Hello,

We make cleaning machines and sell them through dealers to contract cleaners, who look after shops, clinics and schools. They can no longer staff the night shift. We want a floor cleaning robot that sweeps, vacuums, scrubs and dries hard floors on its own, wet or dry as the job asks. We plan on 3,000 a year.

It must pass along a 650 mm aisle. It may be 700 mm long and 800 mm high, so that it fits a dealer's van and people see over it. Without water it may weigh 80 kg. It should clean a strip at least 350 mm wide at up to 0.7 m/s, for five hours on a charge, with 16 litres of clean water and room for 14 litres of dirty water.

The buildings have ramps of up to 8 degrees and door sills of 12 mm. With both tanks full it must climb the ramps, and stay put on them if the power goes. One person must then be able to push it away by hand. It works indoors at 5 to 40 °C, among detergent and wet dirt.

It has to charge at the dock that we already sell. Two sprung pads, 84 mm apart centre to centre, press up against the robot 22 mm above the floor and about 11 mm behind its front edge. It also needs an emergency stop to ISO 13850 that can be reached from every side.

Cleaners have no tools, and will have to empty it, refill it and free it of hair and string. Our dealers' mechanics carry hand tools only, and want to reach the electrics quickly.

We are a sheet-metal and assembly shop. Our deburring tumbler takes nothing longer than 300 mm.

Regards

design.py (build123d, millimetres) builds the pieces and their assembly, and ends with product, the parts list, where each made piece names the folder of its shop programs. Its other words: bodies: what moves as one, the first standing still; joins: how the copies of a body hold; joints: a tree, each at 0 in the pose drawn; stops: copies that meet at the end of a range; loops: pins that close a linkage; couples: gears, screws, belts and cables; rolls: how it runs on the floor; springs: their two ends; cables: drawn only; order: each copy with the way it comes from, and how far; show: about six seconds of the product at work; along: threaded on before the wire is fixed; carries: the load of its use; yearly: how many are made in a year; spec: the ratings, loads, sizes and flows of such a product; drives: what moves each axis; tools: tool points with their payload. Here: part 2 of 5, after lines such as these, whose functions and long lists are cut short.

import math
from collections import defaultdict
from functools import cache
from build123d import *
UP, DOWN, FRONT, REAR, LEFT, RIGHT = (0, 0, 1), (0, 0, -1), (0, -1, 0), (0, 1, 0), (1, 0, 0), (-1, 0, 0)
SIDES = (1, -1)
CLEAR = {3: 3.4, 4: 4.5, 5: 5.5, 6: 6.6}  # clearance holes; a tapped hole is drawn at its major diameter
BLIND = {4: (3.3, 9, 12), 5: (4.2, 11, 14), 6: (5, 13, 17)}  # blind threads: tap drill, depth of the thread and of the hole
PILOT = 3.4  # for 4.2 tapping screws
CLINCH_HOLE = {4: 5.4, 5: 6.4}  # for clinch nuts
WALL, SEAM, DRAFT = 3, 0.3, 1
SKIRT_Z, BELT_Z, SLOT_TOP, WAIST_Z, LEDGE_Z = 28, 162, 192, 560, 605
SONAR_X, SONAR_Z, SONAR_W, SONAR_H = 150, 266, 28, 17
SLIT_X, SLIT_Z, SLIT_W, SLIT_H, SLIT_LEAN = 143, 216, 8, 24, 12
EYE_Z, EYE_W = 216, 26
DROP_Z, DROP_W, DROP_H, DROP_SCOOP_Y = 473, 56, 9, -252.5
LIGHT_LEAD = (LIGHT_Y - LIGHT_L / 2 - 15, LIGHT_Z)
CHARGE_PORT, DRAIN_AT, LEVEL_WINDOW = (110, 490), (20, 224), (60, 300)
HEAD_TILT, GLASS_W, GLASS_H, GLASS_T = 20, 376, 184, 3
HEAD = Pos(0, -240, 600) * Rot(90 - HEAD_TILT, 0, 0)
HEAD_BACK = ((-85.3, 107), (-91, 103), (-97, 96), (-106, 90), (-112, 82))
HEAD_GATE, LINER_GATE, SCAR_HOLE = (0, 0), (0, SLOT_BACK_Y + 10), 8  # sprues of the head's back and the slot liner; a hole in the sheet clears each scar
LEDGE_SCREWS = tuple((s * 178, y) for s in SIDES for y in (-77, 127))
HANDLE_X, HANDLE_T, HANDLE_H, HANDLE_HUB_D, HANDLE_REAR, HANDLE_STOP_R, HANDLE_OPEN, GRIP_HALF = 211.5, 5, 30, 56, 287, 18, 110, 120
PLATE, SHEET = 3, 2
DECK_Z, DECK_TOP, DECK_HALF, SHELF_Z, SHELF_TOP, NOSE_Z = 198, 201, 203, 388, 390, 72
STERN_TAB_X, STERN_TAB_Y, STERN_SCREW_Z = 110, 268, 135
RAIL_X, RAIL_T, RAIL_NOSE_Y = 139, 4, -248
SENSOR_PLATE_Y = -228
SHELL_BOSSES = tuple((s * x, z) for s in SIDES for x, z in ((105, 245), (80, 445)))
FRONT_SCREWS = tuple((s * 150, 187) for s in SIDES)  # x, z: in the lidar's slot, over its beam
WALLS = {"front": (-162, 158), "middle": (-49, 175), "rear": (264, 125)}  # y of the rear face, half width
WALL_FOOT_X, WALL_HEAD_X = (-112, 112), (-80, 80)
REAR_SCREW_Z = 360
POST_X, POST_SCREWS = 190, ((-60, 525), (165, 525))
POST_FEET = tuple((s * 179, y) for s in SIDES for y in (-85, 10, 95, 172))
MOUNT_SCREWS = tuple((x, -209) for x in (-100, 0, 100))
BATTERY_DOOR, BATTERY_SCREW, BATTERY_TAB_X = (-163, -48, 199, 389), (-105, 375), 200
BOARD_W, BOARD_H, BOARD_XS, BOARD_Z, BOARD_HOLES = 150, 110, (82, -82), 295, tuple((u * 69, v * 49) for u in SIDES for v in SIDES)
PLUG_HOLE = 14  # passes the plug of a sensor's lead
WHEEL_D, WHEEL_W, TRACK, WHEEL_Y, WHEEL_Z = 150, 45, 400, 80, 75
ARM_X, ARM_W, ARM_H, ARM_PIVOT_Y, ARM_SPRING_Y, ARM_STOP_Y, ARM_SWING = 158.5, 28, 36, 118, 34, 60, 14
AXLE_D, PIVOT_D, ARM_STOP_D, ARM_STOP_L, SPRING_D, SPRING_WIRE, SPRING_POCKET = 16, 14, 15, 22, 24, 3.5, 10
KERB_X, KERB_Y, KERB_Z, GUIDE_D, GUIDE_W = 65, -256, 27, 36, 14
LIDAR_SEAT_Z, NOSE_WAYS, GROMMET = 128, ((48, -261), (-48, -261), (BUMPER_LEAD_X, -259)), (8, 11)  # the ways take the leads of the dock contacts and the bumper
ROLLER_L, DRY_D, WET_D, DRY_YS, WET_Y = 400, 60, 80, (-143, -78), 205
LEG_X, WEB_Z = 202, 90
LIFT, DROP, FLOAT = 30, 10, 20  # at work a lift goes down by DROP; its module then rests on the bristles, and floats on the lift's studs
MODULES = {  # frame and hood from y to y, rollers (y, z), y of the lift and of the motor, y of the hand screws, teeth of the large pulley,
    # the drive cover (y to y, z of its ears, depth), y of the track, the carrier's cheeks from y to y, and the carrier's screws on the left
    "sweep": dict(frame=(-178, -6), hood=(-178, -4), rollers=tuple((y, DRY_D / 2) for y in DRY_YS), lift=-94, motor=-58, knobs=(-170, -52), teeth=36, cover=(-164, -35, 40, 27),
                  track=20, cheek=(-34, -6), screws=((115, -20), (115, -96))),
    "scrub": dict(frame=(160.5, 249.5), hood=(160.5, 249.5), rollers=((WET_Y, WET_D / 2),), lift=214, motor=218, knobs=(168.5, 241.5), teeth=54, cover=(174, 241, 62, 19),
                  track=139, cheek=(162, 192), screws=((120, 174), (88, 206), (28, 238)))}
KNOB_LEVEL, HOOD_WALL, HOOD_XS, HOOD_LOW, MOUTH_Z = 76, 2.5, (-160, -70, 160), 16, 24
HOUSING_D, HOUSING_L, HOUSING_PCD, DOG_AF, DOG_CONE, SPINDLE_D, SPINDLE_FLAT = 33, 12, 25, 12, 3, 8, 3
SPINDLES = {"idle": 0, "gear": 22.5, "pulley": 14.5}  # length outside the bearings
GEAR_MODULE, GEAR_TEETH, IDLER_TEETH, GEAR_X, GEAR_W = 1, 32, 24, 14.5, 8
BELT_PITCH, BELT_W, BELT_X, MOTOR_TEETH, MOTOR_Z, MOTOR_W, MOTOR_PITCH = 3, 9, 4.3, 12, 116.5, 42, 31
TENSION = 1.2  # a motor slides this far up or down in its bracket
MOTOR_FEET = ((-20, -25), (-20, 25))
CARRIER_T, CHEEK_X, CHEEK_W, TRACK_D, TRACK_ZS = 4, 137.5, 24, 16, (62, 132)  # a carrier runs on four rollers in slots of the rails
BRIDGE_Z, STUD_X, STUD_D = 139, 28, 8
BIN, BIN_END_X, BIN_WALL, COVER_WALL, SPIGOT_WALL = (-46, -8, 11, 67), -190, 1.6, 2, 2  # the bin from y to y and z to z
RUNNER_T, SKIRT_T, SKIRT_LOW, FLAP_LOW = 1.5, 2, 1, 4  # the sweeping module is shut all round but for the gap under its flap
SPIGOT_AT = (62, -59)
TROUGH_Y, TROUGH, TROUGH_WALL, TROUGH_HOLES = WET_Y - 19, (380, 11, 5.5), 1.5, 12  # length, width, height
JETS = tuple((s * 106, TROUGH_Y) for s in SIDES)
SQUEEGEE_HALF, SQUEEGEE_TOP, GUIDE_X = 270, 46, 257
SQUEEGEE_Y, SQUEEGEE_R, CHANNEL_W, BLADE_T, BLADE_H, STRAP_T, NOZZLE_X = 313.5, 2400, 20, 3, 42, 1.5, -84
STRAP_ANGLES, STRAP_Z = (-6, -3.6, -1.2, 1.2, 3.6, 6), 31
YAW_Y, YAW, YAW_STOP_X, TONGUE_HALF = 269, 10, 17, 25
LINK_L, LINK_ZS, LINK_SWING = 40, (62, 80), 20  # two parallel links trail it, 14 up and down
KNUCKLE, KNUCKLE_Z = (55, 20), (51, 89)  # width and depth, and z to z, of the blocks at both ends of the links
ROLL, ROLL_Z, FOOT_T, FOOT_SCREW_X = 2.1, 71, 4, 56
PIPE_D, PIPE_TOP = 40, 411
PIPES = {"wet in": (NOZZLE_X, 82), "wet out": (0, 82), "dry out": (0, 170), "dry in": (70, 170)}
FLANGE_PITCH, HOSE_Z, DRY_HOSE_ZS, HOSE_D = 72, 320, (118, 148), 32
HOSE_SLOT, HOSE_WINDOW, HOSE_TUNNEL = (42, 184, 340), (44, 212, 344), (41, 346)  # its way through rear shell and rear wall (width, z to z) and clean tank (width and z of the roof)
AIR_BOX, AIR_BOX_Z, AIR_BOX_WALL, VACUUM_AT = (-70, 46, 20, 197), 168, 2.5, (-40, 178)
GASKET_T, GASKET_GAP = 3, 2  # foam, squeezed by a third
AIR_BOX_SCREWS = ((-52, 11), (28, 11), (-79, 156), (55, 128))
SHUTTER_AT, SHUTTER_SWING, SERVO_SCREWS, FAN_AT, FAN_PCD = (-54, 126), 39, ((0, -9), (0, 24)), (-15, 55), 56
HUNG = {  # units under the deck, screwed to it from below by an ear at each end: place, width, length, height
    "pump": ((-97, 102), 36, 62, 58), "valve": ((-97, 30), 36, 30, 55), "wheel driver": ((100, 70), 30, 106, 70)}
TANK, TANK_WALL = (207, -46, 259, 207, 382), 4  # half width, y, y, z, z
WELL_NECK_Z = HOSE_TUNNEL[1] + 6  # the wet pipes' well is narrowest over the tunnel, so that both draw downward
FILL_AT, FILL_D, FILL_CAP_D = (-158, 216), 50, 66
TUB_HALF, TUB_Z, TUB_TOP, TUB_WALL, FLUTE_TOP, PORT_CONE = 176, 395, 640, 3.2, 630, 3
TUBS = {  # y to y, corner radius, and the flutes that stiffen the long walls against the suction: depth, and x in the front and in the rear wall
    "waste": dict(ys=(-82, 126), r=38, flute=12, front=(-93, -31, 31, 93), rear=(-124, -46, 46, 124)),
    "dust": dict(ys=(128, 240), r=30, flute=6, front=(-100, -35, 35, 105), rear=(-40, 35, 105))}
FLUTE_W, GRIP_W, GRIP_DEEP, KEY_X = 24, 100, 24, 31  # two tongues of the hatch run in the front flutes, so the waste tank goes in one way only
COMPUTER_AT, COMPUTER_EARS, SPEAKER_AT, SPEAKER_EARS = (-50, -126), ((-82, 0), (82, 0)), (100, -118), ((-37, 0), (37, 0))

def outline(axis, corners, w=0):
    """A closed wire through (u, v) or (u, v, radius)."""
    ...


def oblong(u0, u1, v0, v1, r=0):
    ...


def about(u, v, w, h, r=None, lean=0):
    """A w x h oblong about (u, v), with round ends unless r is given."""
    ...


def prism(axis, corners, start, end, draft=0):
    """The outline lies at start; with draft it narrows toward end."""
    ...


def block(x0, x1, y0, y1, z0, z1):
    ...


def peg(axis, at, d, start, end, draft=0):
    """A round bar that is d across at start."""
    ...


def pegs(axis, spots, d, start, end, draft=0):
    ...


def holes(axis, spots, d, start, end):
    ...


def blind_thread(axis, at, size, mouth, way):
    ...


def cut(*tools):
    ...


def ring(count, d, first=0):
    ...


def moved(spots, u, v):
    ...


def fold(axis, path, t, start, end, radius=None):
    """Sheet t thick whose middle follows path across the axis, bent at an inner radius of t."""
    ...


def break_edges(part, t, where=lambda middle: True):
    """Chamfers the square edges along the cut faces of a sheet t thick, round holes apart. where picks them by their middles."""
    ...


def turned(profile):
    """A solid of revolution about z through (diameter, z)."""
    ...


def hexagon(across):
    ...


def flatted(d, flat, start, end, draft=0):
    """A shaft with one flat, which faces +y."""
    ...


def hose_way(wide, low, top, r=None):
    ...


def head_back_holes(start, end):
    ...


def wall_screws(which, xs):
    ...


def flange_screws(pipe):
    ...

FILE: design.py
def bay_wall(which):
    back, half = WALLS[which]
    y, low, high = back - SHEET / 2, DECK_TOP + SHEET / 2, SHELF_Z - SHEET / 2
    add(block(-half, half, back - SHEET, back, DECK_TOP + 2 * SHEET, SHELF_Z - 2 * SHEET))
    for xs, z, inward in ((WALL_FOOT_X, low, 10), (WALL_HEAD_X, high, -10)):
        add([fold("X", [(y, z + inward), (y, z), (back - 20, z)], SHEET, x - 12, x + 12) for x in xs])
    holes("Z", wall_screws(which, WALL_FOOT_X), CLINCH_HOLE[4] if which == "rear" else CLEAR[4], DECK_TOP, DECK_TOP + SHEET)
    holes("Z", wall_screws(which, WALL_HEAD_X), CLINCH_HOLE[4], SHELF_Z - SHEET, SHELF_Z)
    return back - SHEET, back


STANDOFFS = [p for x in BOARD_XS for p in moved(BOARD_HOLES, x, BOARD_Z)]


def make_board_wall():
    with BuildPart() as wall:
        through = bay_wall("front")
        holes("Y", STANDOFFS, 4.2, *through)
    return wall.part


def make_middle_wall():
    with BuildPart() as wall:
        bay_wall("middle")
    return wall.part


REAR_SCREWS = [(s * STERN_TAB_X, REAR_SCREW_Z) for s in SIDES]


def rear_wall_plate():
    with BuildPart() as wall:
        through = bay_wall("rear")
        holes("Y", REAR_SCREWS, CLINCH_HOLE[4], *through)
        cut(prism("Y", hose_way(*HOSE_WINDOW, 14), *through), prism("Y", about(*LEVEL_WINDOW, 16, 136), *through))
        holes("Y", [DRAIN_AT], 26, *through)
    return wall.part


def make_rear_wall():
    wide, low, top = HOSE_WINDOW
    with BuildPart() as wall:  # hand and hose meet the edges of the window
        add(rear_wall_plate())
        break_edges(wall.part, SHEET, lambda p: abs(p.X - NOZZLE_X) < wide / 2 + 1 and low - 1 < p.Z < top + 1)
    return wall.part


SHELF_NUTS = [*POST_FEET, *MOUNT_SCREWS, *moved(COMPUTER_EARS, *COMPUTER_AT), *moved(SPEAKER_EARS, *SPEAKER_AT)]


def make_shelf():
    half, rear, through = BATTERY_TAB_X - 2 * SHEET, WALLS["rear"][0], (SHELF_Z, SHELF_TOP)
    y, z = BATTERY_SCREW
    with BuildPart() as shelf:
        add(prism("Z", [(-half, rear, 40), (-half, -160, 10), (-125, -186, 6), (-125, -219, 6), (125, -219, 6), (125, -186, 6), (half, -160, 10), (half, rear, 40)], *through))
        add(fold("Y", [(5 - half, SHELF_Z + 1), (1 - BATTERY_TAB_X, SHELF_Z + 1), (1 - BATTERY_TAB_X, z - 8)], SHEET, y - 30, y + 30))
        holes("X", [BATTERY_SCREW], CLINCH_HOLE[4], -BATTERY_TAB_X, SHEET - BATTERY_TAB_X)
        holes("Z", PIPES.values(), PIPE_D + 0.6, *through)
        holes("Z", [FILL_AT], FILL_D + 2, *through)
        holes("Z", [gate_pip(tub) for tub in TUBS], SCAR_HOLE, *through)  # clear of the tubs' sprue scars
        holes("Z", [p for w in WALLS for p in wall_screws(w, WALL_HEAD_X)], CLEAR[4], *through)
        holes("Z", SHELF_NUTS + flange_screws("wet in"), CLINCH_HOLE[4], *through)
    return shelf.part


def make_left_post():
    x, through = POST_X + SHEET / 2, (POST_X, POST_X + SHEET)
    low, high = SHELF_TOP + SHEET / 2, LEDGE_Z - WALL - SHEET / 2
    with BuildPart() as post:
        add(prism("X", [(-100, low + 3), (190, low + 3), (190, high - 3, 12), (-100, high - 3, 12)], *through))
        for spots, z, inward, half in ((POST_FEET, low, 10, 12), (LEDGE_SCREWS, high, -10, 8)):
            add([fold("Y", [(x, z + inward), (x, z), (POST_X - 20, z)], SHEET, y - half, y + half) for side, y in spots if side > 0])
        holes("Z", POST_FEET, CLEAR[4], low - 1, low + 1)
        holes("Z", LEDGE_SCREWS, CLINCH_HOLE[4], high - 1, high + 1)
        holes("X", POST_SCREWS, CLINCH_HOLE[4], *through)
        holes("X", [(0, WAIST_Z)], CLEAR[6], *through)
        holes("X", [(HANDLE_STOP_R, WAIST_Z)], CLEAR[5], *through)
        holes("X", [LIGHT_LEAD], GROMMET[1], *through)
    return post.part


def make_right_post():
    with BuildPart() as post:
        add(make_left_post().mirror(Plane.YZ))
    return post.part


def make_head_mount():
    depth = HEAD_BACK[-1][0]
    top, z = (HEAD * Pos(0, 39, depth - SHEET / 2)).position, SHELF_TOP + SHEET / 2
    foot = top.Y - (top.Z - z) * math.tan(math.radians(HEAD_TILT))
    with BuildPart() as mount:
        add(fold("X", [(-218, z), (foot, z), (top.Y, top.Z)], SHEET, -165, 165))
        cut(*[prism("Z", [(s * 118, -260), (s * 118, -160), (s * 165, -60), (s * 200, -60), (s * 200, -260)], depth - 20, 0).moved(HEAD) for s in SIDES])
        holes("Z", MOUNT_SCREWS, CLEAR[4], z - 1, z + 1)
        cut(*[hole.moved(HEAD) for hole in (*head_back_holes(depth - 3, depth + 1), peg("Z", HEAD_GATE, SCAR_HOLE, depth - 3, depth + 1))])
    return mount.part


FRONT_SENSORS = {  # name: (x, z, turn about its own axis) of each copy, and half the pitch of its two screws
    "Front sonar": (((SONAR_X, SONAR_Z, 0), (-SONAR_X, SONAR_Z, 180)), 12), "Slit laser": (tuple((s * SLIT_X, SLIT_Z, -s * SLIT_LEAN) for s in SIDES), 12),
    "Laser camera": (((0, EYE_Z, 0),), 12), "Drop camera": (((0, DROP_Z, 0),), 26)}
SENSOR_SCREWS = [p for copies, half in FRONT_SENSORS.values() for x, z, turn in copies for p in moved(ring(2, 2 * half, turn), x, z)]


def make_sensor_plate():
    y, z, through = SENSOR_PLATE_Y + SHEET / 2, DECK_TOP + SHEET / 2, (SENSOR_PLATE_Y, SENSOR_PLATE_Y + SHEET)
    half = [(40, DROP_Z + 8), (92, 455, 10), (168, 285), (168, z + 3)]
    with BuildPart() as plate:
        add(prism("Y", half + [(-c[0], *c[1:]) for c in half[::-1]], *through))
        add([fold("X", [(y + 15, z), (y, z), (y, z + 6)], SHEET, s * 20, s * 124) for s in SIDES])
        add([prism("Y", [(x - 12, z + 3), (x - 12, low - 6, 5), (x + 12, low - 6, 5), (x + 12, z + 3)], *through) for x, low in FRONT_SCREWS])
        holes("Y", SHELL_BOSSES + FRONT_SCREWS, CLEAR[4], *through)
        holes("Y", SENSOR_SCREWS, CLEAR[3], *through)
        holes("Y", [c[:2] for name, (copies, _) in FRONT_SENSORS.items() for c in copies], PLUG_HOLE, *through)
        cut(prism("Y", about(0, DROP_Z + PLUG_HOLE / 2, PLUG_HOLE, PLUG_HOLE, 0), *through))  # the drop camera's is open at the top
    return plate.part


# ---- Running gear
ARM_LENGTH = (ARM_SPRING_Y - 16 - ARM_PIVOT_Y, 16)
AXLE_SET_SCREWS = [(s * 7, WHEEL_Y - ARM_PIVOT_Y) for s in SIDES]
SPRING_SEAT_Z = WHEEL_Z + ARM_H / 2 - SPRING_POCKET
SPRING_GUIDE_D, SPRING_GUIDE_L, SPRING_GUIDE_HOLE = 16, 60, 14
SHAFT_HALF = ARM_X + ARM_W / 2 + 1.3
ARM_BORES, LEAD_IN = ((0, PIVOT_D + 2), (WHEEL_Y - ARM_PIVOT_Y, AXLE_D)), 0.5
PIVOT_CHAMFER = 1


def make_wheel_arm():
    with BuildPart() as arm:  # about its pivot
        add(block(-ARM_W / 2, ARM_W / 2, *ARM_LENGTH, -ARM_H / 2, ARM_H / 2))
        for y, d in ARM_BORES:
            holes("X", [(y, 0)], d, -ARM_W / 2, ARM_W / 2)
        chamfer(arm.edges().filter_by(GeomType.CIRCLE), LEAD_IN)
        holes("Z", AXLE_SET_SCREWS, 6, 0, -ARM_H / 2)
        holes("Z", [(0, ARM_SPRING_Y - ARM_PIVOT_Y)], SPRING_D + 1, ARM_H / 2 - SPRING_POCKET, ARM_H / 2)
    return arm.part


def make_arm_stop():
    with BuildPart() as stop:
        add(peg("Z", (0, 0), ARM_STOP_D, 0, ARM_STOP_L))
        blind_thread("Z", (0, 0), 6, 0, 1)
    return stop.part


def make_pivot_shaft():
    with BuildPart() as shaft:
        add(peg("Z", (0, 0), PIVOT_D, -SHAFT_HALF, SHAFT_HALF))
        chamfer(shaft.edges().filter_by(GeomType.CIRCLE), PIVOT_CHAMFER)
        for s in SIDES:
            blind_thread("Z", (0, 0), 6, s * SHAFT_HALF, -s)
    return shaft.part


def coil(outer, wire, length):
    with BuildPart() as spring:
        with BuildSketch():
            Circle(outer / 2)
            Circle(outer / 2 - wire, mode=Mode.SUBTRACT)
        extrude(amount=length)
    return spring.part


def make_wheel_spring():
    return coil(SPRING_D, SPRING_WIRE, DECK_Z - SPRING_SEAT_Z)


def make_spring_guide():
    with BuildPart() as guide:
        add(peg("Z", (0, 0), SPRING_GUIDE_D, -SPRING_GUIDE_L, 0))
        holes("Z", [(0, 0)], PILOT, -SPRING_GUIDE_HOLE, 0)
    return guide.part


BRUSH_SPINDLE_Z, BRUSH_SOCKET, BRUSH_SET_SCREW_Z = (20, NOSE_Z - 3), (6, 15), NOSE_Z - 10  # the hand screw under it clears a sill


def make_brush_spindle():
    low, high = BRUSH_SPINDLE_Z
    with BuildPart() as spindle:
        add(prism("Z", hexagon(DOG_AF), low, high))
        holes("Z", [(0, 0)], BRUSH_SOCKET[0], high - BRUSH_SOCKET[1], high)
        holes("Y", [(0, BRUSH_SET_SCREW_Z)], 4, 0, DOG_AF)
        blind_thread("Z", (0, 0), 4, low, 1)
    return spindle.part


def make_guide_wheel():
    d, web = GUIDE_D, 8
    with BuildPart() as wheel:
        add(turned([(6.3, 0.3), (11.6, 0.3), (12, web - 1.5), (d - 6.6, web - 1.5, 1), (d - 6, 1), (d - 0.6, 1, 1), (d, web), (d - 0.6, 1 + GUIDE_W, 1), (d - 6, 1 + GUIDE_W), (d - 6.6, 9.7, 1), (6.3, 9.7)]))
    return wheel.part


# ---- Cleaning modules
HOUSING_SCREWS = ring(3, HOUSING_PCD, 90)
IDLER_RISE = math.sqrt((GEAR_MODULE * (GEAR_TEETH + IDLER_TEETH) / 2) ** 2 - ((DRY_YS[1] - DRY_YS[0] - GEAR_MODULE * IDLER_TEETH) / 2) ** 2)
IDLERS = [(sum(DRY_YS) / 2 + s * GEAR_MODULE * IDLER_TEETH / 2, DRY_D / 2 + IDLER_RISE) for s in (-1, 1)]
CARRIER_TOP = WEB_Z + CARRIER_T


def hood_screws(module):
    y0, y1 = MODULES[module]["hood"]
    return [(x, y) for x in HOOD_XS for y in (y0 + 13, y1 - 13)]


def carrier_screws(module):
    return [(s * x, y) for s in SIDES for x, y in MODULES[module]["screws"]]


def stud_spots(module):
    return [(s * STUD_X, MODULES[module]["lift"]) for s in SIDES]


def motor_feet(module):
    return moved(MOTOR_FEET, LEG_X, MODULES[module]["motor"])


def cover_ears(module):
    y0, y1, z, _ = MODULES[module]["cover"]
    return [(y0 - 7, z), (y1 + 4.5, z)] if module == "scrub" else [(y0 - 7, z), (y1 + 7, z)]


def roller_holes(module, start, end):
    for at in MODULES[module]["rollers"]:
        holes("X", [at], 13.4, start, end)
        holes("X", moved(HOUSING_SCREWS, *at), CLEAR[3], start, end)


def module_frame(module):
    m, x, z = MODULES[module], LEG_X + SHEET / 2, WEB_Z - SHEET / 2
    (y0, y1), leg, web = m["frame"], (LEG_X, LEG_X + SHEET), (WEB_Z - SHEET, WEB_Z)
    add(fold("Y", [(SHEET - LEG_X, z), (x, z), (x, 12)], SHEET, y0, y1))
    add([fold("Y", [(10 - LEG_X, z), (-x, z), (-x, KNOB_LEVEL - 8)], SHEET, y - 8, y + 8) for y in m["knobs"]])
    holes("X", [(y, KNOB_LEVEL) for y in m["knobs"]], CLINCH_HOLE[5], -LEG_X - SHEET, -LEG_X)
    roller_holes(module, *leg)
    holes("X", cover_ears(module), 4, *leg)
    holes("Z", hood_screws(module), CLEAR[4], *web)
    holes("Z", carrier_screws(module) + stud_spots(module), CLEAR[5], *web)
    holes("Z", motor_feet(module), 4, *web)
    return leg, web


def make_sweep_frame():
    with BuildPart() as frame:
        leg, web = module_frame("sweep")
        holes("X", IDLERS, CLINCH_HOLE[4], *leg)
        holes("Z", [SPIGOT_AT], PIPE_D + 2, *web)
    return frame.part


def scrub_plate():
    with BuildPart() as frame:
        leg, web = module_frame("scrub")
        holes("Z", JETS, 5, *web)
    return frame.part


def make_scrub_frame():
    with BuildPart() as frame:
        add(scrub_plate())
        break_edges(frame.part, SHEET, lambda p: min(abs(p.Y - y) for y in MODULES["scrub"]["frame"]) < 0.01)
    return frame.part


def carrier(module, plan):
    """A plate on the module's web, with a cheek beside each rail. plan: its left half."""
    m, t, through = MODULES[module], CARRIER_T, (WEB_Z, CARRIER_TOP)
    (y0, y1), track, low, top = m["cheek"], m["track"], TRACK_ZS[0] - CHEEK_W / 2, TRACK_ZS[1] + CHEEK_W / 2
    near, far, out = (y1, y0, 1) if track > y1 else (y0, y1, -1)
    inner, outer, root = track - out * CHEEK_W / 2, track + out * CHEEK_W / 2, WEB_Z + 2 * t
    add(prism("Z", plan + [(-c[0], *c[1:]) for c in plan[::-1]], *through))
    for s in SIDES:
        cheek = s * (CHEEK_X - t), s * CHEEK_X
        add(fold("Y", [(s * (CHEEK_X - 3 * t), WEB_Z + t / 2), (s * (CHEEK_X - t / 2), WEB_Z + t / 2), (s * (CHEEK_X - t / 2), root + 1)], t, y0, y1))
        add(prism("X", [(far, root), (inner, root, 4), (inner, low, 11), (outer, low, 11), (outer, top, 11), (inner, top, 11), (far, root + 16, 6)], *cheek))
        holes("X", [(track, z) for z in TRACK_ZS], 6, *cheek)
    holes("Z", carrier_screws(module), 5, *through)
    holes("Z", stud_spots(module), CLEAR[5], *through)
    holes("Z", [(0, m["lift"])], 16, *through)  # clear of the lead screw
    return through


def make_sweep_carrier():
    (y0, y1), edge = MODULES["sweep"]["cheek"], CHEEK_X - 2 * CARRIER_T
    with BuildPart() as part:
        through = carrier("sweep", [(36, -107, 6), (36, y0, 6), (102, y0, 6), (102, -107, 6), (edge, -107, 6), (edge, y1)])
        holes("Z", [spot for spot in hood_screws("sweep") if abs(spot[0]) < edge and spot[1] > y0], 10, *through)
    return part.part


def make_scrub_carrier():
    (y0, y1), edge = MODULES["scrub"]["cheek"], CHEEK_X - 2 * CARRIER_T
    with BuildPart() as part:  # its tongue carries the squeegee
        through = carrier("scrub", [(edge, y0), (edge, y1 + 4), (96, 220, 10), (60, 226, 10), (TONGUE_HALF, YAW_Y + 4, 10), (TONGUE_HALF, YAW_Y + 12, 6)])
        holes("Z", [spot for spot in hood_screws("scrub") if abs(spot[0]) < edge and spot[1] < y1], 10, *through)
        holes("Z", JETS, 11, *through)
        holes("Z", [(0, YAW_Y)], 8.1, *through)
        holes("Z", [(YAW_STOP_X, YAW_Y)], 5.1, *through)
    return part.part


def end_cover(module):
    m, through = MODULES[module], (-LEG_X - 2 * SHEET, -LEG_X - SHEET)
    with BuildPart() as cover:
        add(prism("X", oblong(*m["frame"], 12, KNOB_LEVEL + 9, 6), *through))
        roller_holes(module, *through)
        holes("X", [(y, KNOB_LEVEL) for y in m["knobs"]], 5.2, *through)
    return cover.part


def make_sweep_end_cover():
    return end_cover("sweep")


def make_scrub_end_cover():
    return end_cover("scrub")


HOOD_Z, HOOD_ENDS, SPIGOT_TOP = (HOOD_LOW, WEB_Z - SHEET), (-LEG_X, LEG_X - SKIRT_T), DRY_HOSE_ZS[0] - 10


def hood_body(module, inset=0, ends=HOOD_ENDS):
    (y0, y1), (low, top) = MODULES[module]["hood"], HOOD_Z
    lean = (top - low) * math.tan(math.radians(DRAFT))
    return prism("X", [(y0 + inset, low), (y1 - inset, low), (y1 - inset - lean, top - inset, 3 - inset), (y0 + inset + lean, top - inset, 6 - inset)], *ends)


def spigot(inset=0):
    return peg("Z", SPIGOT_AT, PIPE_D + 0.2 - 2 * inset, HOOD_Z[1] - 1 - 2 * inset, SPIGOT_TOP, 0.6)


def hood_mouth():
    """The sweeping hood's front wall ends high, to let litter in under the flap."""
    front = MODULES["sweep"]["hood"][0]
    return block(-250, 250, front - 40, front + 10, 0, MOUTH_Z)


def hood_span():
    """The room between the hood's open ends."""
    (low, top), (x0, x1) = HOOD_Z, HOOD_ENDS
    return prism("Y", [(x0, low), (x1, low), (x1 - 0.7, top), (x0 + 0.7, top)], -300, 300)


def hood_notches(module):
    """They pass the nuts of the hand screws."""
    return [prism("Z", about(HOOD_ENDS[0], y, 4.6, 9.4, 1), HOOD_Z[1] - 8, HOOD_Z[1]) for y in MODULES[module]["knobs"]]


def hood(module):
    top = HOOD_Z[1]
    with BuildPart() as part:
        add(hood_body(module))
        cut(hood_body(module, HOOD_WALL, (-210, 210)))
        add(hood_span(), mode=Mode.INTERSECT)
        add(pegs("Z", hood_screws(module), 8.6, top - 1, top - 12, DRAFT))
        holes("Z", hood_screws(module), PILOT, top - 12, top)
        holes("Z", motor_feet(module), 6.4, top - HOOD_WALL - 0.5, top)
        holes("Z", carrier_screws(module) + stud_spots(module), 10.2, top - HOOD_WALL - 0.5, top)
        cut(*hood_notches(module))
        if module == "sweep":
            add(spigot())
            cut(spigot(SPIGOT_WALL), hood_mouth())
        else:
            holes("Z", JETS, 5.2, top - HOOD_WALL - 0.5, top)
    return part.part


def make_sweep_hood():
    return hood("sweep")


def make_scrub_hood():
    return hood("scrub")


def flap_section():
    """Jaws that grip the edge of the hood's mouth, and the lip under them: y, z."""
    y = MODULES["sweep"]["hood"][0] + HOOD_WALL / 2 + 0.2
    half = [(0.75, FLAP_LOW), (0.75, MOUTH_Z - 4), (3.2, MOUTH_Z - 2), (3.2, MOUTH_Z + 9), (HOOD_WALL / 2 - 0.15, MOUTH_Z + 9), (HOOD_WALL / 2 - 0.15, MOUTH_Z)]
    return [(round(y + s * a, 2), z) for s, run in ((1, half), (-1, half[::-1])) for a, z in run]


def make_front_flap():
    with BuildPart() as flap:  # the air goes in under it at some 15 m/s
        add(prism("X", flap_section(), *HOOD_ENDS))
    return flap.part


def skirt_outline():
    m, top = MODULES["sweep"], KNOB_LEVEL + 10
    (y0, y1), notch = m["hood"], lambda y: [(y + 8.5, top), (y + 8.5, KNOB_LEVEL - 8.5), (y - 8.5, KNOB_LEVEL - 8.5), (y - 8.5, top)]
    first, second = m["knobs"]
    return [(y0, SKIRT_LOW), (y1, SKIRT_LOW), (y1, top), *notch(second), *notch(first)[:2], (y0, KNOB_LEVEL - 8.5)]


SKIRT_HOLES = [*((at, HOUSING_D + 0.6) for at in MODULES["sweep"]["rollers"]), *((at, 8.4) for at in IDLERS), *((at, 5) for at in cover_ears("sweep"))]


def make_side_skirt():
    with BuildPart() as skirt:  # shuts an end of the hood, down to the floor
        add(prism("Z", skirt_outline(), 0, SKIRT_T))
        for at, d in SKIRT_HOLES:
            holes("Z", [at], d, 0, SKIRT_T)
    return skirt.part


REAR_LIP = oblong(*HOOD_ENDS, SKIRT_LOW - 0.5, MOUTH_Z)


def make_rear_lip():
    with BuildPart() as lip:
        add(prism("Z", REAR_LIP, 0, SKIRT_T))
    return lip.part


RUNNER_SCREWS = [spot for spot in hood_screws("sweep") if abs(spot[0]) > RAIL_X and spot[1] > BIN[0]]


def make_bin_runner():
    t = RUNNER_T
    front, rear, floor, top = BIN[0] - t, MODULES["sweep"]["hood"][1] + t / 2, BIN[2] - t / 2, WEB_Z + t / 2
    with BuildPart() as runner:  # the bin slides in it
        add(fold("X", [(front, floor + 8), (front, floor), (rear, floor), (rear, MOUTH_Z + 2)], t, *HOOD_ENDS))
        add([fold("X", [(rear, MOUTH_Z), (rear, top), (y - 7, top)], t, x - 9, x + 9) for x, y in RUNNER_SCREWS])
        holes("Z", RUNNER_SCREWS, CLEAR[4], WEB_Z, WEB_Z + t)
    return runner.part


def trough_body(inset=0):
    length, wide, high = TROUGH
    return prism("Z", about(0, 0, length - 2 * inset, wide - 2 * inset, 3 - inset), 0, inset - high, DRAFT)


def make_spray_trough():
    length, _, high = TROUGH
    with BuildPart() as trough:  # spreads the water of the jets over the whole roller
        add(trough_body())
        cut(trough_body(TROUGH_WALL))
        holes("Z", [((k + 0.5) * length / TROUGH_HOLES - length / 2, 0) for k in range(TROUGH_HOLES)], 1, -high, 0)
    return trough.part


def bin_body(inset=0):
    y0, y1, low, top = BIN
    x0, x1 = BIN_END_X + inset, HOOD_ENDS[1] - 0.5 - inset
    return prism("Z", [(x0, y0 + inset, 4 - inset), (x1, y0 + inset, 9 - inset), (x1, y1 - inset, 9 - inset), (x0, y1 - inset, 4 - inset)], top, low + inset, 0.6)


def make_small_bin():
    y0, y1, _, top = BIN
    end, middle = HOOD_ENDS[0] + 0.3, (y0 + y1) / 2
    with BuildPart() as tray:  # 0.7 litres
        add(bin_body())
        add(prism("Z", [(BIN_END_X + 1, middle - 12), (BIN_END_X + 1, middle + 12), (end, middle + 12, 5), (end, middle - 12, 5)], top, top - 2))  # a tab to pull it by
        add(prism("Z", about(end + 1, middle, 2, 14, 0), top - 2, top - 12, DRAFT))
        cut(bin_body(BIN_WALL))
    return tray.part


COVER_Z, COVER_X, TOWER = (9, 70), LEG_X + SHEET, (23, MOTOR_Z + 23, 16)  # the tower over the belt: half width, top, depth

def cover_body(module, inset=0):
    m, (low, top), (half, crown, tower_deep) = MODULES[module], COVER_Z, TOWER
    (y0, y1, _, deep), y = m["cover"], m["motor"]
    lobe = [(y0 + inset, low + inset, 21 - inset), (y1 - inset, low + inset, 21 - inset), (y1 - inset, top - inset, 4 - inset), (y0 + inset, top - inset, 10 - inset)]
    tower = [(y - half - 16 + inset, top - 16), (y1 - inset, top - 16), (y + half - inset, crown - inset, 6 - inset), (y - half + inset, crown - inset, 6 - inset), (y - half + inset, WEB_Z)]
    return prism("X", lobe, COVER_X, COVER_X + deep - inset, DRAFT).fuse(prism("X", tower, COVER_X, COVER_X + tower_deep - inset, DRAFT))


def cover_drain(module):
    y, low = MODULES[module]["rollers"][-1][0], COVER_Z[0]
    return prism("X", oblong(y - 3, y + 3, low - 30, low + 4), COVER_X, COVER_X + 3, 2)


def drive_cover(module):
    (y0, z), (y1, _) = cover_ears(module)
    with BuildPart() as cover:  # shuts the belt and gears in; a notch at its lowest point drains it
        add(cover_body(module))
        add(prism("X", oblong(y0 - 6, y1 + 4, z - 6, z + 6, 4), COVER_X, COVER_X + 2.5))
        cut(cover_body(module, COVER_WALL), cover_drain(module))
        holes("X", cover_ears(module), CLEAR[4], COVER_X, COVER_X + 2.5)
    return cover.part


def make_sweep_drive_cover():
    return drive_cover("sweep")


def make_scrub_drive_cover():
    return drive_cover("scrub")


HOUSING_PROFILE = [(HOUSING_D - 1, 0), (HOUSING_D, -0.5), (HOUSING_D, -HOUSING_L)]
HOUSING_BORE = [(17, 0), (16, -0.5), (16, -10), (13.5, -10), (13.5, -HOUSING_L)]  # seat of two 688 bearings


def make_bearing_housing():
    with BuildPart() as housing:  # z points outboard from the face that seats on the frame
        add(turned(HOUSING_PROFILE + HOUSING_BORE[::-1]))
        holes("Z", HOUSING_SCREWS, 3, -HOUSING_L, 0)
    return housing.part


DOG_Z, SHOULDER_D, FLAT_FROM = (-32, -12.5), 10.5, 0.5
DOG_TIP = [(DOG_AF - 2 * DOG_CONE, DOG_Z[0]), (DOG_AF + 3, DOG_Z[0] + DOG_CONE + 1.5)]  # a cone finds the roller's socket
IDLE_COLLAR = (14, DOG_Z[1] - 1.5)  # shields the bore of the housing: diameter, z


def spindle_profile(kind):
    end = SPINDLES[kind] - 0.2
    return [(SPINDLE_D - 0.8, end), (SPINDLE_D, end - 0.4), (SPINDLE_D, -10), (SHOULDER_D, -10), (SHOULDER_D, DOG_Z[1])]


def spindle(kind):
    profile = spindle_profile(kind)
    end = profile[0][1]
    with BuildPart() as part:
        add(peg("Z", (0, 0), DOG_AF, *DOG_Z) if kind == "idle" else prism("Z", hexagon(DOG_AF), *DOG_Z))  # an idle one is round, and needs no clocking
        add(turned([(0, DOG_Z[0]), *DOG_TIP, (DOG_TIP[1][0], DOG_Z[1]), (0, DOG_Z[1])]), mode=Mode.INTERSECT)
        add(turned([(0, end), *profile, (0, DOG_Z[1])]))
        if kind == "idle":
            add(peg("Z", (0, 0), *IDLE_COLLAR, DOG_Z[1]))
        else:
            cut(block(-5, 5, SPINDLE_FLAT, 5, FLAT_FROM, end))
        blind_thread("Z", (0, 0), 4, end, -1)
    return part.part


def make_idle_spindle():
    return spindle("idle")


def make_gear_spindle():
    return spindle("gear")


def make_pulley_spindle():
    return spindle("pulley")


def gear_outline(teeth, z, backlash=0.15):
    """Involute teeth of 20 degrees; the first stands on +x."""
    pitch = GEAR_MODULE * teeth / 2
    base, tip, root = pitch * math.cos(math.radians(20)), pitch + GEAR_MODULE, pitch - 1.25 * GEAR_MODULE
    involute = lambda r: math.tan(a := math.acos(min(base / r, 1))) - a
    half = lambda r: (math.pi * GEAR_MODULE - backlash) / (4 * pitch) + involute(pitch) - involute(r)
    at = lambda r, a: Vector(r * math.cos(a), r * math.sin(a), z)
    edges = []
    for k in range(teeth):
        a, step = 2 * math.pi * k / teeth, 2 * math.pi / teeth
        up, down = ([at(r, a + s * half(r)) for r in (base, pitch, tip)] for s in (-1, 1))
        feet = at(root, a - half(base)), at(root, a + half(base)), at(root, a + step - half(base))
        edges += [Edge.make_line(feet[0], up[0]), Edge.make_three_point_arc(*up), Edge.make_line(up[2], down[2]), Edge.make_three_point_arc(*down[::-1]), Edge.make_line(down[0], feet[1]), Edge.make_line(*feet[1:])]
    return Face(Wire(edges))


GEAR_TOP, IDLER_SEAT = GEAR_X + GEAR_W, GEAR_X + 2  # the bearing of an idler lies on its seat
IDLER_BORE, IDLER_BEAD, IDLER_BEAD_Z = 15.9, 15.5, IDLER_SEAT + 5  # the bead snaps over the bearing, and strips off the core of the mould
GEAR_RIM, GEAR_WEB = GEAR_MODULE * GEAR_TEETH - 6.5, GEAR_X + 3  # the recess of a roller gear


def make_roller_gear():
    with BuildPart() as wheel:
        extrude(gear_outline(GEAR_TEETH, GEAR_X), amount=GEAR_W, dir=UP)
        cut(turned([(13, GEAR_TOP), (13.3, GEAR_WEB), (GEAR_RIM - 0.3, GEAR_WEB), (GEAR_RIM, GEAR_TOP)]))
        cut(flatted(SPINDLE_D + 0.2, SPINDLE_FLAT + 0.1, GEAR_X, GEAR_TOP, 0.55))
    return wheel.part


def make_idler_gear():
    with BuildPart() as wheel:  # takes a 688 bearing, pressed in between its web and a bead
        extrude(gear_outline(IDLER_TEETH, GEAR_X), amount=GEAR_W, dir=UP)
        cut(turned([(0, GEAR_X), (13.5, GEAR_X), (13.5, IDLER_SEAT), (IDLER_BORE, IDLER_SEAT), (IDLER_BORE, IDLER_BEAD_Z),
                    (IDLER_BEAD, IDLER_BEAD_Z + 0.2), (16.8, GEAR_TOP), (0, GEAR_TOP)]))
    return wheel.part


SLEEVE_BORE, SLEEVE_TOP = 4.2, IDLER_SEAT + 4.8
SLEEVE_PROFILE = [(SPINDLE_D - 0.8, SLEEVE_TOP), (SPINDLE_D, SLEEVE_TOP - 0.4), (SPINDLE_D, IDLER_SEAT), (SHOULDER_D, IDLER_SEAT), (SHOULDER_D, SHEET)]


def make_idler_sleeve():
    with BuildPart() as sleeve:
        add(turned([(SLEEVE_BORE, SLEEVE_TOP), *SLEEVE_PROFILE, (SLEEVE_BORE, SHEET)]))
    return sleeve.part


MOTOR_SCREWS = ring(4, MOTOR_PITCH * math.sqrt(2), 45)


def make_motor_bracket():
    rise = MOTOR_Z - WEB_Z
    with BuildPart() as bracket:
        add(fold("Y", [(-30, 1), (1, 1), (1, rise + 23)], SHEET, -31, 31))
        slots = [((0, rise), 22.3), *((at, CLEAR[3]) for at in moved(MOTOR_SCREWS, 0, rise))]
        cut(*[prism("X", about(*at, d, d + 2 * TENSION), 0, SHEET) for at, d in slots])
        holes("Z", MOTOR_FEET, CLEAR[4], 0, SHEET)
    return bracket.part


NUT_SCREWS, NUT_Z = ring(2, 18), (BRIDGE_Z - 7, BRIDGE_Z + 4)


def make_lift_bridge():
    z, low, top = BRIDGE_Z - PLATE / 2, CARRIER_TOP + FLOAT, (BRIDGE_Z - PLATE, BRIDGE_Z)
    with BuildPart() as bridge:  # the module hangs from it by two studs; its legs end the float
        add(fold("X", [(-14.5, low), (-14.5, z), (14.5, z), (14.5, low)], PLATE, -STUD_X - 10, STUD_X + 10))
        holes("Z", ring(2, 2 * STUD_X), STUD_D + 0.6, *top)
        holes("Z", [(0, 0)], 10.5, *top)
        holes("Z", NUT_SCREWS, CLEAR[3], *top)
    return bridge.part


STUD_PROFILE = [(STUD_D - 1, CARRIER_TOP), (STUD_D, CARRIER_TOP + 0.5), (STUD_D, BRIDGE_Z), (13, BRIDGE_Z), (13, BRIDGE_Z + 3)]
PRESSURE_SPRING = (12, 1, BRIDGE_Z - PLATE - CARRIER_TOP)


def make_float_stud():
    with BuildPart() as part:
        add(turned([(0, CARRIER_TOP), *STUD_PROFILE, (0, STUD_PROFILE[-1][1])]))
        blind_thread("Z", (0, 0), 5, CARRIER_TOP, 1)
    return part.part


def make_pressure_spring():
    return coil(*PRESSURE_SPRING)


# ---- Squeegee
SQUEEGEE_AXIS = Axis((0, SQUEEGEE_Y - SQUEEGEE_R, 0), UP)
BLADE_SEAT = CHANNEL_W / 2 - 0.25


def on_arc(angle, out, z):
    """A point of the squeegee: degrees from its middle, behind its centre line, above the floor."""
    a = math.radians(angle)
    return Vector((SQUEEGEE_R + out) * math.sin(a), SQUEEGEE_Y - SQUEEGEE_R + (SQUEEGEE_R + out) * math.cos(a), z)


def arc_angle(x):
    return math.degrees(math.asin(x / SQUEEGEE_R))


def bowed(section, half):
    """The section (behind the centre line, z), swept to half either side."""
    angle = arc_angle(half)
    return Solid.revolve(Face(outline("X", [(SQUEEGEE_Y + c[0], *c[1:]) for c in section])).rotate(SQUEEGEE_AXIS, -angle), 2 * angle, SQUEEGEE_AXIS)


def strap_holes(side, d):
    for angle in STRAP_ANGLES:
        start, end = on_arc(angle, side * 5, STRAP_Z), on_arc(angle, side * 20, STRAP_Z)
        cut(Solid.make_cylinder(d / 2, 15, Plane(start, z_dir=end - start)))


GUIDE_SPOTS = [tuple(on_arc(s * arc_angle(GUIDE_X), 0, 0))[:2] for s in SIDES]
FOOT_SPOTS = [tuple(on_arc(s * arc_angle(FOOT_SCREW_X), 0, 0))[:2] for s in SIDES]
NOZZLE_AT, NOZZLE_TOP, INSERT = tuple(on_arc(arc_angle(NOZZLE_X), 0, 0))[:2], SQUEEGEE_TOP + 26, (6, 10)  # brass inserts M5


def nozzle_bore():
    return peg("Z", NOZZLE_AT, 26.6, NOZZLE_TOP, SQUEEGEE_TOP, 0.6)


def squeegee_moulding():
    w, top, low = CHANNEL_W / 2, SQUEEGEE_TOP, 14
    ends = lambda half, lean: prism("Y", [(-half, top), (half, top), (half - lean, low - 1), (lean - half, low - 1)], 200, 340)
    with BuildPart() as body:
        add(bowed([(-w, top), (w, top), (w - 0.4, low), (0.4 - w, low)], SQUEEGEE_HALF + 5))
        add(ends(SQUEEGEE_HALF, 0.5), mode=Mode.INTERSECT)
        add(peg("Z", NOZZLE_AT, HOSE_D + 2, top - 3, top))
        cut(*bowed([(3.2 - w, top - 3), (w - 3.2, top - 3), (w - 2.8, low - 1), (2.8 - w, low - 1)], SQUEEGEE_HALF + 5).intersect(ends(SQUEEGEE_HALF - 3.5, -0.5)).solids())
        add([peg("Z", NOZZLE_AT, HOSE_D, top, NOZZLE_TOP, DRAFT), *pegs("Z", GUIDE_SPOTS + FOOT_SPOTS, 11.4, top - 1, top - INSERT[1], DRAFT)])
        cut(nozzle_bore(), prism("Z", about(*NOZZLE_AT, 25, 12.4), top - 3, top))
        holes("Z", GUIDE_SPOTS + FOOT_SPOTS, INSERT[0], top - INSERT[1], top)
    return body.part


def make_squeegee_body():
    with BuildPart() as body:
        add(squeegee_moulding())
        for side in SIDES:
            strap_holes(side, CLEAR[4])
    return body.part


BLADE_HALF, STRAP_HALF, STRAP_H, NOTCH_W, NOTCH_H = SQUEEGEE_HALF + 1, SQUEEGEE_HALF - 8, 18, 4, 7
BLADE_NOTCHES = [k * 1.1 for k in range(-5, 6)]  # degrees; they let the water in under the front blade


def blade(side):
    with BuildPart() as part:
        add(bowed(oblong(*sorted((side * BLADE_SEAT, side * (BLADE_SEAT + BLADE_T))), 0, BLADE_H), BLADE_HALF))
        strap_holes(side, CLEAR[4])
        if side < 0:
            cut(*[block(-NOTCH_W / 2, NOTCH_W / 2, SQUEEGEE_Y - 20, SQUEEGEE_Y, 0, NOTCH_H).rotate(SQUEEGEE_AXIS, a) for a in BLADE_NOTCHES])
    return part.part


def make_front_blade():
    return blade(-1)


def make_rear_blade():
    return blade(1)


def strap(side):
    seat = BLADE_SEAT + BLADE_T
    with BuildPart() as part:
        add(bowed(oblong(*sorted((side * seat, side * (seat + STRAP_T))), STRAP_Z - STRAP_H / 2, STRAP_Z + STRAP_H / 2), STRAP_HALF))
        break_edges(part.part, STRAP_T)
        strap_holes(side, CLEAR[4])
    return part.part


def make_front_strap():
    return strap(-1)


def make_rear_strap():
    return strap(1)


# ---- The squeegee's linkage
KNUCKLE_Y, YAW_BORE, YAW_POCKET_H = YAW_Y + LINK_L, 12, 4.5
YAW_PIN_L, ROLL_PIN_L, END_PLAY = 40, 8, 0.5  # the shoulders of both pins, and the play along each
YAW_ARM_Z, ROLL_SPACER = (KNUCKLE_Z[0] + END_PLAY, KNUCKLE_Z[1]), ROLL_PIN_L - FOOT_T - END_PLAY
YAW_POCKET_D = 14.5  # the head of the stop screw swings in it, and ends the yaw
LINK_BUSH, ROLL_BUSH = (6, 7, 0.5), (8, 10)  # bore, outside, flange
LINK_X, LINK_H, LINK_DEEP = KNUCKLE[0] / 2 + LINK_BUSH[2] + 0.15, 12, 10  # inner face and height of a link's arms; how far its web lies under the pins
FOOT_Y = KNUCKLE_Y + KNUCKLE[1] / 2 + ROLL_SPACER + END_PLAY  # the drag of the blades holds the foot against the head of its pin
FLOAT_SPRING = (10, 1.2, round(math.hypot(LINK_L, LINK_ZS[1] - LINK_ZS[0]) - 10.1, 1))


def link_block(ends):
    """A bar with the threads of four link pins."""
    (wide, deep), (core, _, depth) = KNUCKLE, BLIND[5]
    add(prism("Z", about(0, 0, wide, deep, 0), *ends))
    for s in SIDES:
        for z in LINK_ZS:
            blind_thread("X", (0, z), 5, s * wide / 2, -s)
            cut(peg("X", (0, z), core, s * (wide / 2 - depth), s * (wide / 2 - depth - 1.2), 59))  # the drill's point


def make_yaw_arm():
    with BuildPart() as arm:  # about its pivot
        link_block(YAW_ARM_Z)
        holes("Z", [(0, 0)], YAW_BORE, *YAW_ARM_Z)
        chamfer([edge for edge in arm.edges().filter_by(GeomType.CIRCLE) if abs(edge.radius - YAW_BORE / 2) < 0.01], LEAD_IN)
        holes("Z", [(YAW_STOP_X, 0)], YAW_POCKET_D, YAW_ARM_Z[1] - YAW_POCKET_H, YAW_ARM_Z[1])
    return arm.part


def make_knuckle():
    with BuildPart() as knuckle:  # its lower corners meet the foot and end the roll
        link_block(KNUCKLE_Z)
        blind_thread("Y", (0, ROLL_Z), 6, KNUCKLE[1] / 2, -1)
    return knuckle.part


def make_squeegee_link():
    swing, x, r = math.radians(LINK_SWING), LINK_X + SHEET / 2, LINK_H / 2
    web = round((KNUCKLE[1] / 2 + LINK_DEEP * math.sin(swing)) / math.cos(swing), 2)  # the web meets a block at each end of the swing
    with BuildPart() as link:  # about its front pin
        add(fold("Y", [(-x, 0), (-x, SHEET / 2 - LINK_DEEP), (x, SHEET / 2 - LINK_DEEP), (x, 0)], SHEET, web, LINK_L - web))
        add([prism("X", about(LINK_L / 2, 0, LINK_L + 2 * r, 2 * r), s * LINK_X, s * (LINK_X + SHEET)) for s in SIDES])
        holes("X", [(0, 0), (LINK_L, 0)], LINK_BUSH[1], -40, 40)
    return link.part


def make_squeegee_foot():
    t, through = FOOT_T, (SQUEEGEE_TOP, SQUEEGEE_TOP + FOOT_T)
    (x, y), front, rear = FOOT_SPOTS[0], KNUCKLE_Y - KNUCKLE[1] / 2, FOOT_Y - t
    with BuildPart() as foot:  # its slots are open to the rear: a snagged squeegee pulls out together with the hand screws
        add(prism("Z", [(-x - 9, front, 5), (x + 9, front, 5), (x + 9, rear, 2), (-x - 9, rear, 2)], *through))
        add(fold("X", [(rear - 1, SQUEEGEE_TOP + t / 2), (FOOT_Y + t / 2, SQUEEGEE_TOP + t / 2), (FOOT_Y + t / 2, ROLL_Z + 15)], t, -30, 30))
        cut(*[prism("Z", about(s * x, y + 10, CLEAR[5], 20 + CLEAR[5]), *through) for s in SIDES])
        holes("Y", [(0, ROLL_Z)], ROLL_BUSH[1], FOOT_Y, FOOT_Y + t)
    return foot.part


def make_float_spring():
    return coil(*FLOAT_SPRING)


# ---- Air and water
PIPE_FEET = {"dry in": DRY_HOSE_ZS[1] + 10, "dry out": DECK_TOP, "wet out": DECK_TOP, "wet in": HOSE_Z + 10}
FILL_Z, FILL_NECK_D, PIPE_WALL, PORT_SEAL, MUFFLER, TANK_PAD = (TANK[4] - 8, LEDGE_Z + 2), 56, 2, (62, 11, 7), (96, 17, 50), (50, 30, 5)


def make_dust_pipe():
    return coil(PIPE_D, PIPE_WALL, PIPE_TOP - PIPE_FEET["dry in"])


def make_fan_pipe():
    return coil(PIPE_D, PIPE_WALL, PIPE_TOP - PIPE_FEET["dry out"])


def make_waste_pipe():
    return coil(PIPE_D, PIPE_WALL, PIPE_TOP - PIPE_FEET["wet in"])


def make_fill_pipe():
    return coil(FILL_D, PIPE_WALL, FILL_Z[1] - FILL_Z[0])


def make_port_seal():
    return coil(*PORT_SEAL)


def make_muffler():
    return coil(*MUFFLER)


FLANGE_H, FLANGE_LEAD_IN = 14, 0.8
FLANGE_THROAT = (PIPE_D + 0.07, FLANGE_H - FLANGE_LEAD_IN)  # the narrowest place of its bore: diameter, z


def make_pipe_flange():
    with BuildPart() as flange:
        with BuildSketch():
            SlotOverall(FLANGE_PITCH + 14, PIPE_D + 5)
        extrude(amount=3)
        add(peg("Z", (0, 0), PIPE_D + 4.8, 3, FLANGE_H, DRAFT))
        cut(turned([(0, 0), (PIPE_D + 0.36, 0), FLANGE_THROAT, (FLANGE_THROAT[0] + 2 * FLANGE_LEAD_IN, FLANGE_H), (0, FLANGE_H)]))
        holes("Z", ring(2, FLANGE_PITCH), CLEAR[4], 0, 3)
    return flange.part


def make_tank_pad():
    with BuildPart() as pad:
        with BuildSketch():
            RectangleRounded(*TANK_PAD)
        extrude(amount=TANK[3] - DECK_TOP)
    return pad.part


def air_box_plan(inset=0):
    x0, x1, y0, y1 = AIR_BOX
    return oblong(x0 + inset, x1 - inset, y0 + inset, y1 - inset, 8 - inset)


def air_box_body(inset=0):
    return prism("Z", air_box_plan(inset), DECK_Z - GASKET_GAP, AIR_BOX_Z + inset, DRAFT)


def gasket_ring(outside, inside, thick=GASKET_T):
    with BuildPart() as gasket:
        add(prism("Z", outside, 0, -thick))
        cut(prism("Z", inside, 0, -thick))
    return gasket.part


AIR_BOX_GASKET = (air_box_plan(-2), air_box_plan(AIR_BOX_WALL + 0.5))


def make_air_box_gasket():
    return gasket_ring(*AIR_BOX_GASKET)


FAN_TURN = 60
FAN_SCREWS = moved(ring(3, FAN_PCD, FAN_TURN), *FAN_AT)
SHUTTER_REACH, SHUTTER_D, SHUTTER_T, SHUTTER_SOCKET, SHUTTER_PAD = math.dist(SHUTTER_AT, PIPES["dry out"]), 46, 2.5, 9, 3
SHUTTER_Z, SHUTTER_RAIL = (AIR_BOX_Z + 3, DECK_Z - SHUTTER_PAD + 0.4), 91  # the rail's radius


def shutter_rail():
    """An arc on the floor of the air box. The shutter's tip rides on it, so that the suction cannot draw it off its seat."""
    (x, y), low, top, span = SHUTTER_AT, AIR_BOX_Z + 1, SHUTTER_Z[1] - SHUTTER_T - 0.05, SHUTTER_SWING + 6
    foot, axis = [(x + SHUTTER_RAIL - 1.3, low), (x + SHUTTER_RAIL + 1.3, low), (x + SHUTTER_RAIL + 0.9, top), (x + SHUTTER_RAIL - 0.9, top)], Axis((x, y, 0), UP)
    return Solid.revolve(Face(outline("Y", foot, y)).rotate(axis, -span), 2 * span, axis)


def air_box_ears():
    x0, x1, y0, y1 = AIR_BOX
    roots = [(min(max(x, x0), x1), min(max(y, y0), y1)) for x, y in AIR_BOX_SCREWS]
    return [about((x + a) / 2, (y + b) / 2, abs(x - a) + 12, abs(y - b) + 12, 5) for (x, y), (a, b) in zip(AIR_BOX_SCREWS, roots)]


def make_air_box():
    floor, rim = (AIR_BOX_Z, AIR_BOX_Z + AIR_BOX_WALL), DECK_Z - GASKET_GAP
    with BuildPart() as box:
        add(air_box_body())
        add([prism("Z", ear, rim, rim - 3) for ear in air_box_ears()] + pegs("Z", AIR_BOX_SCREWS, 9, rim, DECK_Z))
        cut(air_box_body(AIR_BOX_WALL))
        add(shutter_rail())
        holes("Z", AIR_BOX_SCREWS, CLEAR[4], rim - 3, DECK_Z)
        holes("Z", [FAN_AT], 38, *floor)
        holes("Z", FAN_SCREWS, CLEAR[4], *floor)
        holes("Z", [SHUTTER_AT], 6.6, *floor)
        holes("Z", [VACUUM_AT], 8, *floor)
        holes("Z", moved(SERVO_SCREWS, *SHUTTER_AT), CLEAR[3], *floor)
    return box.part


def shutter_core(more=0):
    return peg("Z", (0, 0), 6.8 + 2 * more, SHUTTER_Z[1], SHUTTER_Z[0] + SHUTTER_SOCKET + 2 - more, DRAFT)


def make_air_shutter():
    reach, (low, top) = SHUTTER_REACH, SHUTTER_Z
    with BuildPart() as shutter:
        with BuildSketch(Plane.XY.offset(top)):
            Circle(7)
            with Locations((reach, 0)):
                Circle(SHUTTER_D / 2)
            Polygon((0, -7), (reach, -16), (SHUTTER_RAIL + 3, -6), (SHUTTER_RAIL + 3, 6), (reach, 16), (0, 7), align=None)
        extrude(amount=-SHUTTER_T)
        add(peg("Z", (0, 0), 11, top - 1, low, DRAFT))
        for s in SIDES:
            add(prism("Z", [(3, s * 2.4), (SHUTTER_RAIL - 5, s * 7), (SHUTTER_RAIL - 5, s * 8.8), (3, s * 4.2)], top - 1, top - 11, DRAFT))
        cut(flatted(6.26, 2.63, low, low + SHUTTER_SOCKET, 0.55), shutter_core())
        holes("Z", [(0, 0)], CLEAR[3], low, top)
    return shutter.part


def make_shutter_pad():
    with BuildPart() as pad:
        add(peg("Z", (0, 0), SHUTTER_D, 0, SHUTTER_PAD))
    return pad.part


def hose_tunnel(inset=0):
    """The room under the clean tank in which the suction hose arches, from the waste pipe to the rear."""
    half, low, roof = HOSE_TUNNEL[0] / 2 + inset, TANK[3] - 1, HOSE_TUNNEL[1] + inset
    foot = half + (roof - low) * math.tan(math.radians(DRAFT))
    section = [(NOZZLE_X - foot, low), (NOZZLE_X + foot, low), (NOZZLE_X + half, roof, 20 + inset), (NOZZLE_X - half, roof, 20 + inset)]
    return prism("Y", section, PIPES["wet in"][1], TANK[2] + 1)


def tank_body(inset=0):
    """Two wells pass the pipes, and a tunnel in its floor the suction hose."""
    half, front, rear, low, top = TANK
    room, middle = PIPE_D / 2 + 6 + inset, (low + top) / 2
    waist = [(inset - half, front + inset, 14 - inset), (half - inset, front + inset, 14 - inset), (half - inset, rear - inset, 48 - inset), (inset - half, rear - inset, 48 - inset)]
    wells = [oblong(PIPES[a][0] - room, PIPES[b][0] + room, PIPES[a][1] - room, PIPES[a][1] + room + more, 20 + inset) for a, b, more in (("wet in", "wet out", 5), ("dry out", "dry in", 0))]
    with BuildPart() as body:
        extrude(Face(outline("Z", waist, middle)), amount=(top - low) / 2 - inset, both=True, taper=DRAFT)
        cut(*[prism("Z", well, neck, z, -DRAFT) for well, neck in zip(wells, (WELL_NECK_Z, middle)) for z in (low, top)])
        rims = body.edges().group_by(Axis.Z)
        fillet(rims[0] + rims[-1], 8 - inset)
        cut(hose_tunnel(inset))
    return body.part


DRAIN_Y = TANK[2] - ((TANK[3] + TANK[4]) / 2 - DRAIN_AT[1]) * math.tan(math.radians(DRAFT))
TANK_PORTS = (("Z", FILL_AT, FILL_D + 6, TANK[4], -1), ("Z", HUNG["valve"][0], 18, TANK[3], 1), ("Y", DRAIN_AT, 18, DRAIN_Y + 0.5, -1))


def make_clean_tank():
    with BuildPart() as tank:  # 16 litres
        add(tank_body())
        cut(tank_body(TANK_WALL))
        for axis, at, d, mouth, way in TANK_PORTS:
            holes(axis, [at], d, mouth, mouth + way * (TANK_WALL + 1))
    return tank.part


STANDPIPES, TUB_DRAFT = {"dust": {"dry in": 606, "dry out": 413}, "waste": {"wet in": 618, "wet out": 616}}, 0.7


def tub_plan(tub, inset=0):
    """The dust box has a notch for the filler, and so goes in one way only."""
    (y0, y1), r, x = TUBS[tub]["ys"], TUBS[tub]["r"] - inset, TUB_HALF - inset
    corners = oblong(-x, x, y0 + inset, y1 - inset, r)
    if tub == "dust":
        room = FILL_CAP_D / 2 + 4 + inset
        a, b = FILL_AT[0] + room, FILL_AT[1] - room
        corners[3:] = [(a, y1 - inset, 16 - inset), (a, b, room - 2), (-x, b, 16 - inset)]
    return corners


def tub_flutes(tub, inset=0):
    """They rise from the floor to just under the rim. The wide ones in the ends of the waste tank are its grips."""
    t, top = TUBS[tub], FLUTE_TOP + inset
    dents = [about(x, y, FLUTE_W + 2 * inset, 2 * (t["flute"] + inset), 5 + inset) for y, wall in zip(t["ys"], ("front", "rear")) for x in t[wall]]
    if tub == "waste":
        dents += [about(s * TUB_HALF, sum(t["ys"]) / 2, 2 * (GRIP_DEEP + inset), GRIP_W + 2 * inset, 10 + inset) for s in SIDES]
    return [prism("Z", dent, top, TUB_Z - 1, -TUB_DRAFT) for dent in dents]


def tub_body(tub, inset=0):
    return prism("Z", tub_plan(tub, inset), TUB_TOP, TUB_Z + inset, TUB_DRAFT).cut(*tub_flutes(tub, inset))


def standpipe_bores(tub):
    """A cone at the foot of each finds its pipe."""
    d = PIPE_D + 0.8
    return [peg("Z", PIPES[pipe], d, TUB_Z, top, 0.55).fuse(peg("Z", PIPES[pipe], d + 2 * PORT_CONE, TUB_Z, TUB_Z + PORT_CONE + 1, 45)) for pipe, top in STANDPIPES[tub].items()]


def gate_pip(tub):
    return -55, sum(TUBS[tub]["ys"]) / 2 - 10


def container(tub):
    t, floor = TUBS[tub], TUB_Z + TUB_WALL
    (y0, y1), middle = t["ys"], sum(t["ys"]) / 2
    feet = [(135, y0 + 24), (135, y1 - 24), (-135, y0 + 24), (-135 if tub == "waste" else -90, y1 - 24)]
    with BuildPart() as part:
        add(tub_body(tub))
        if tub == "dust":  # a lip at each end to lift it by
            add([prism("Z", about(s * TUB_HALF, y, 20, long, 5), TUB_TOP, TUB_TOP - TUB_WALL) for s, y, long in ((1, middle, 40), (-1, y0 + 30, 16))])
        cut(tub_body(tub, TUB_WALL))
        if tub == "waste":  # ribs across the floor
            add([prism("Z", oblong(x - 1.3, x + 1.3, y0 + t["flute"] + 4.5, y1 - t["flute"] - 4.5), floor - 1, floor + 22, DRAFT) for x in t["front"]])
        add([peg("Z", PIPES[pipe], PIPE_D + 5.4, TUB_Z + 1, top, 0.55) for pipe, top in STANDPIPES[tub].items()])
        add([peg("Z", PIPES[pipe], PIPE_D + 12, floor - 1, floor + 3.4, 45) for pipe in STANDPIPES[tub]])
        add(pegs("Z", feet, 14, TUB_Z, SHELF_TOP, 3) + [peg("Z", gate_pip(tub), 6, TUB_Z, SHELF_TOP, 3)])
        cut(*standpipe_bores(tub), *pegs("Z", feet, 10.4, SHELF_TOP, TUB_Z, 3))
    return part.part


def make_waste_tank():
    return container("waste")  # 14 litres, 11 of them under the level sensor


def make_dust_box():
    return container("dust")  # 7 litres, of which the bag fills 5.5


LID_LIP, LID_PLUG, LID_T, LID_RIBS = 0.6, TUB_WALL + 0.5, 3, tuple(range(-132, 133, 44))  # a lid lies on its gasket, and the suction draws it shut


def tub_lid(tub):
    y0, y1 = TUBS[tub]["ys"]
    with BuildPart() as lid:
        add(prism("Z", tub_plan(tub, -LID_LIP), 0, LID_T))
        add(prism("Z", tub_plan(tub, LID_PLUG), 0, -8, DRAFT))  # props the rim of the tub
        cut(prism("Z", tub_plan(tub, LID_PLUG + 2), 0, -8, -DRAFT))
        if tub == "waste":  # ribs against the suction, and a baffle between the two standpipes
            ramp = prism("X", [(y0 + 6, LID_T), (y1 - 6, LID_T), (y1 - 40, LID_T + 10), (y0 + 40, LID_T + 10)], -TUB_HALF, TUB_HALF)
            add([prism("Z", oblong(x - 1.2, x + 1.2, y0, y1), LID_T, LID_T + 10, DRAFT).intersect(ramp).solid() for x in LID_RIBS])
            add(prism("Z", about((PIPES["wet in"][0] + PIPES["wet out"][0]) / 2, 40, 2.8, 130, 0), 0, -45, DRAFT))
        else:
            add(prism("Z", oblong(-50, 50, y0 + 30, y0 + 32), LID_T, LID_T + 6, 2))  # finger rib
    return lid.part


def make_waste_lid():
    return tub_lid("waste")


def make_dust_lid():
    return tub_lid("dust")


def lid_gasket(tub):
    return tub_plan(tub, -LID_LIP), tub_plan(tub, LID_PLUG + 0.3)


def make_waste_gasket():
    return gasket_ring(*lid_gasket("waste"))


def make_dust_gasket():
    return gasket_ring(*lid_gasket("dust"))
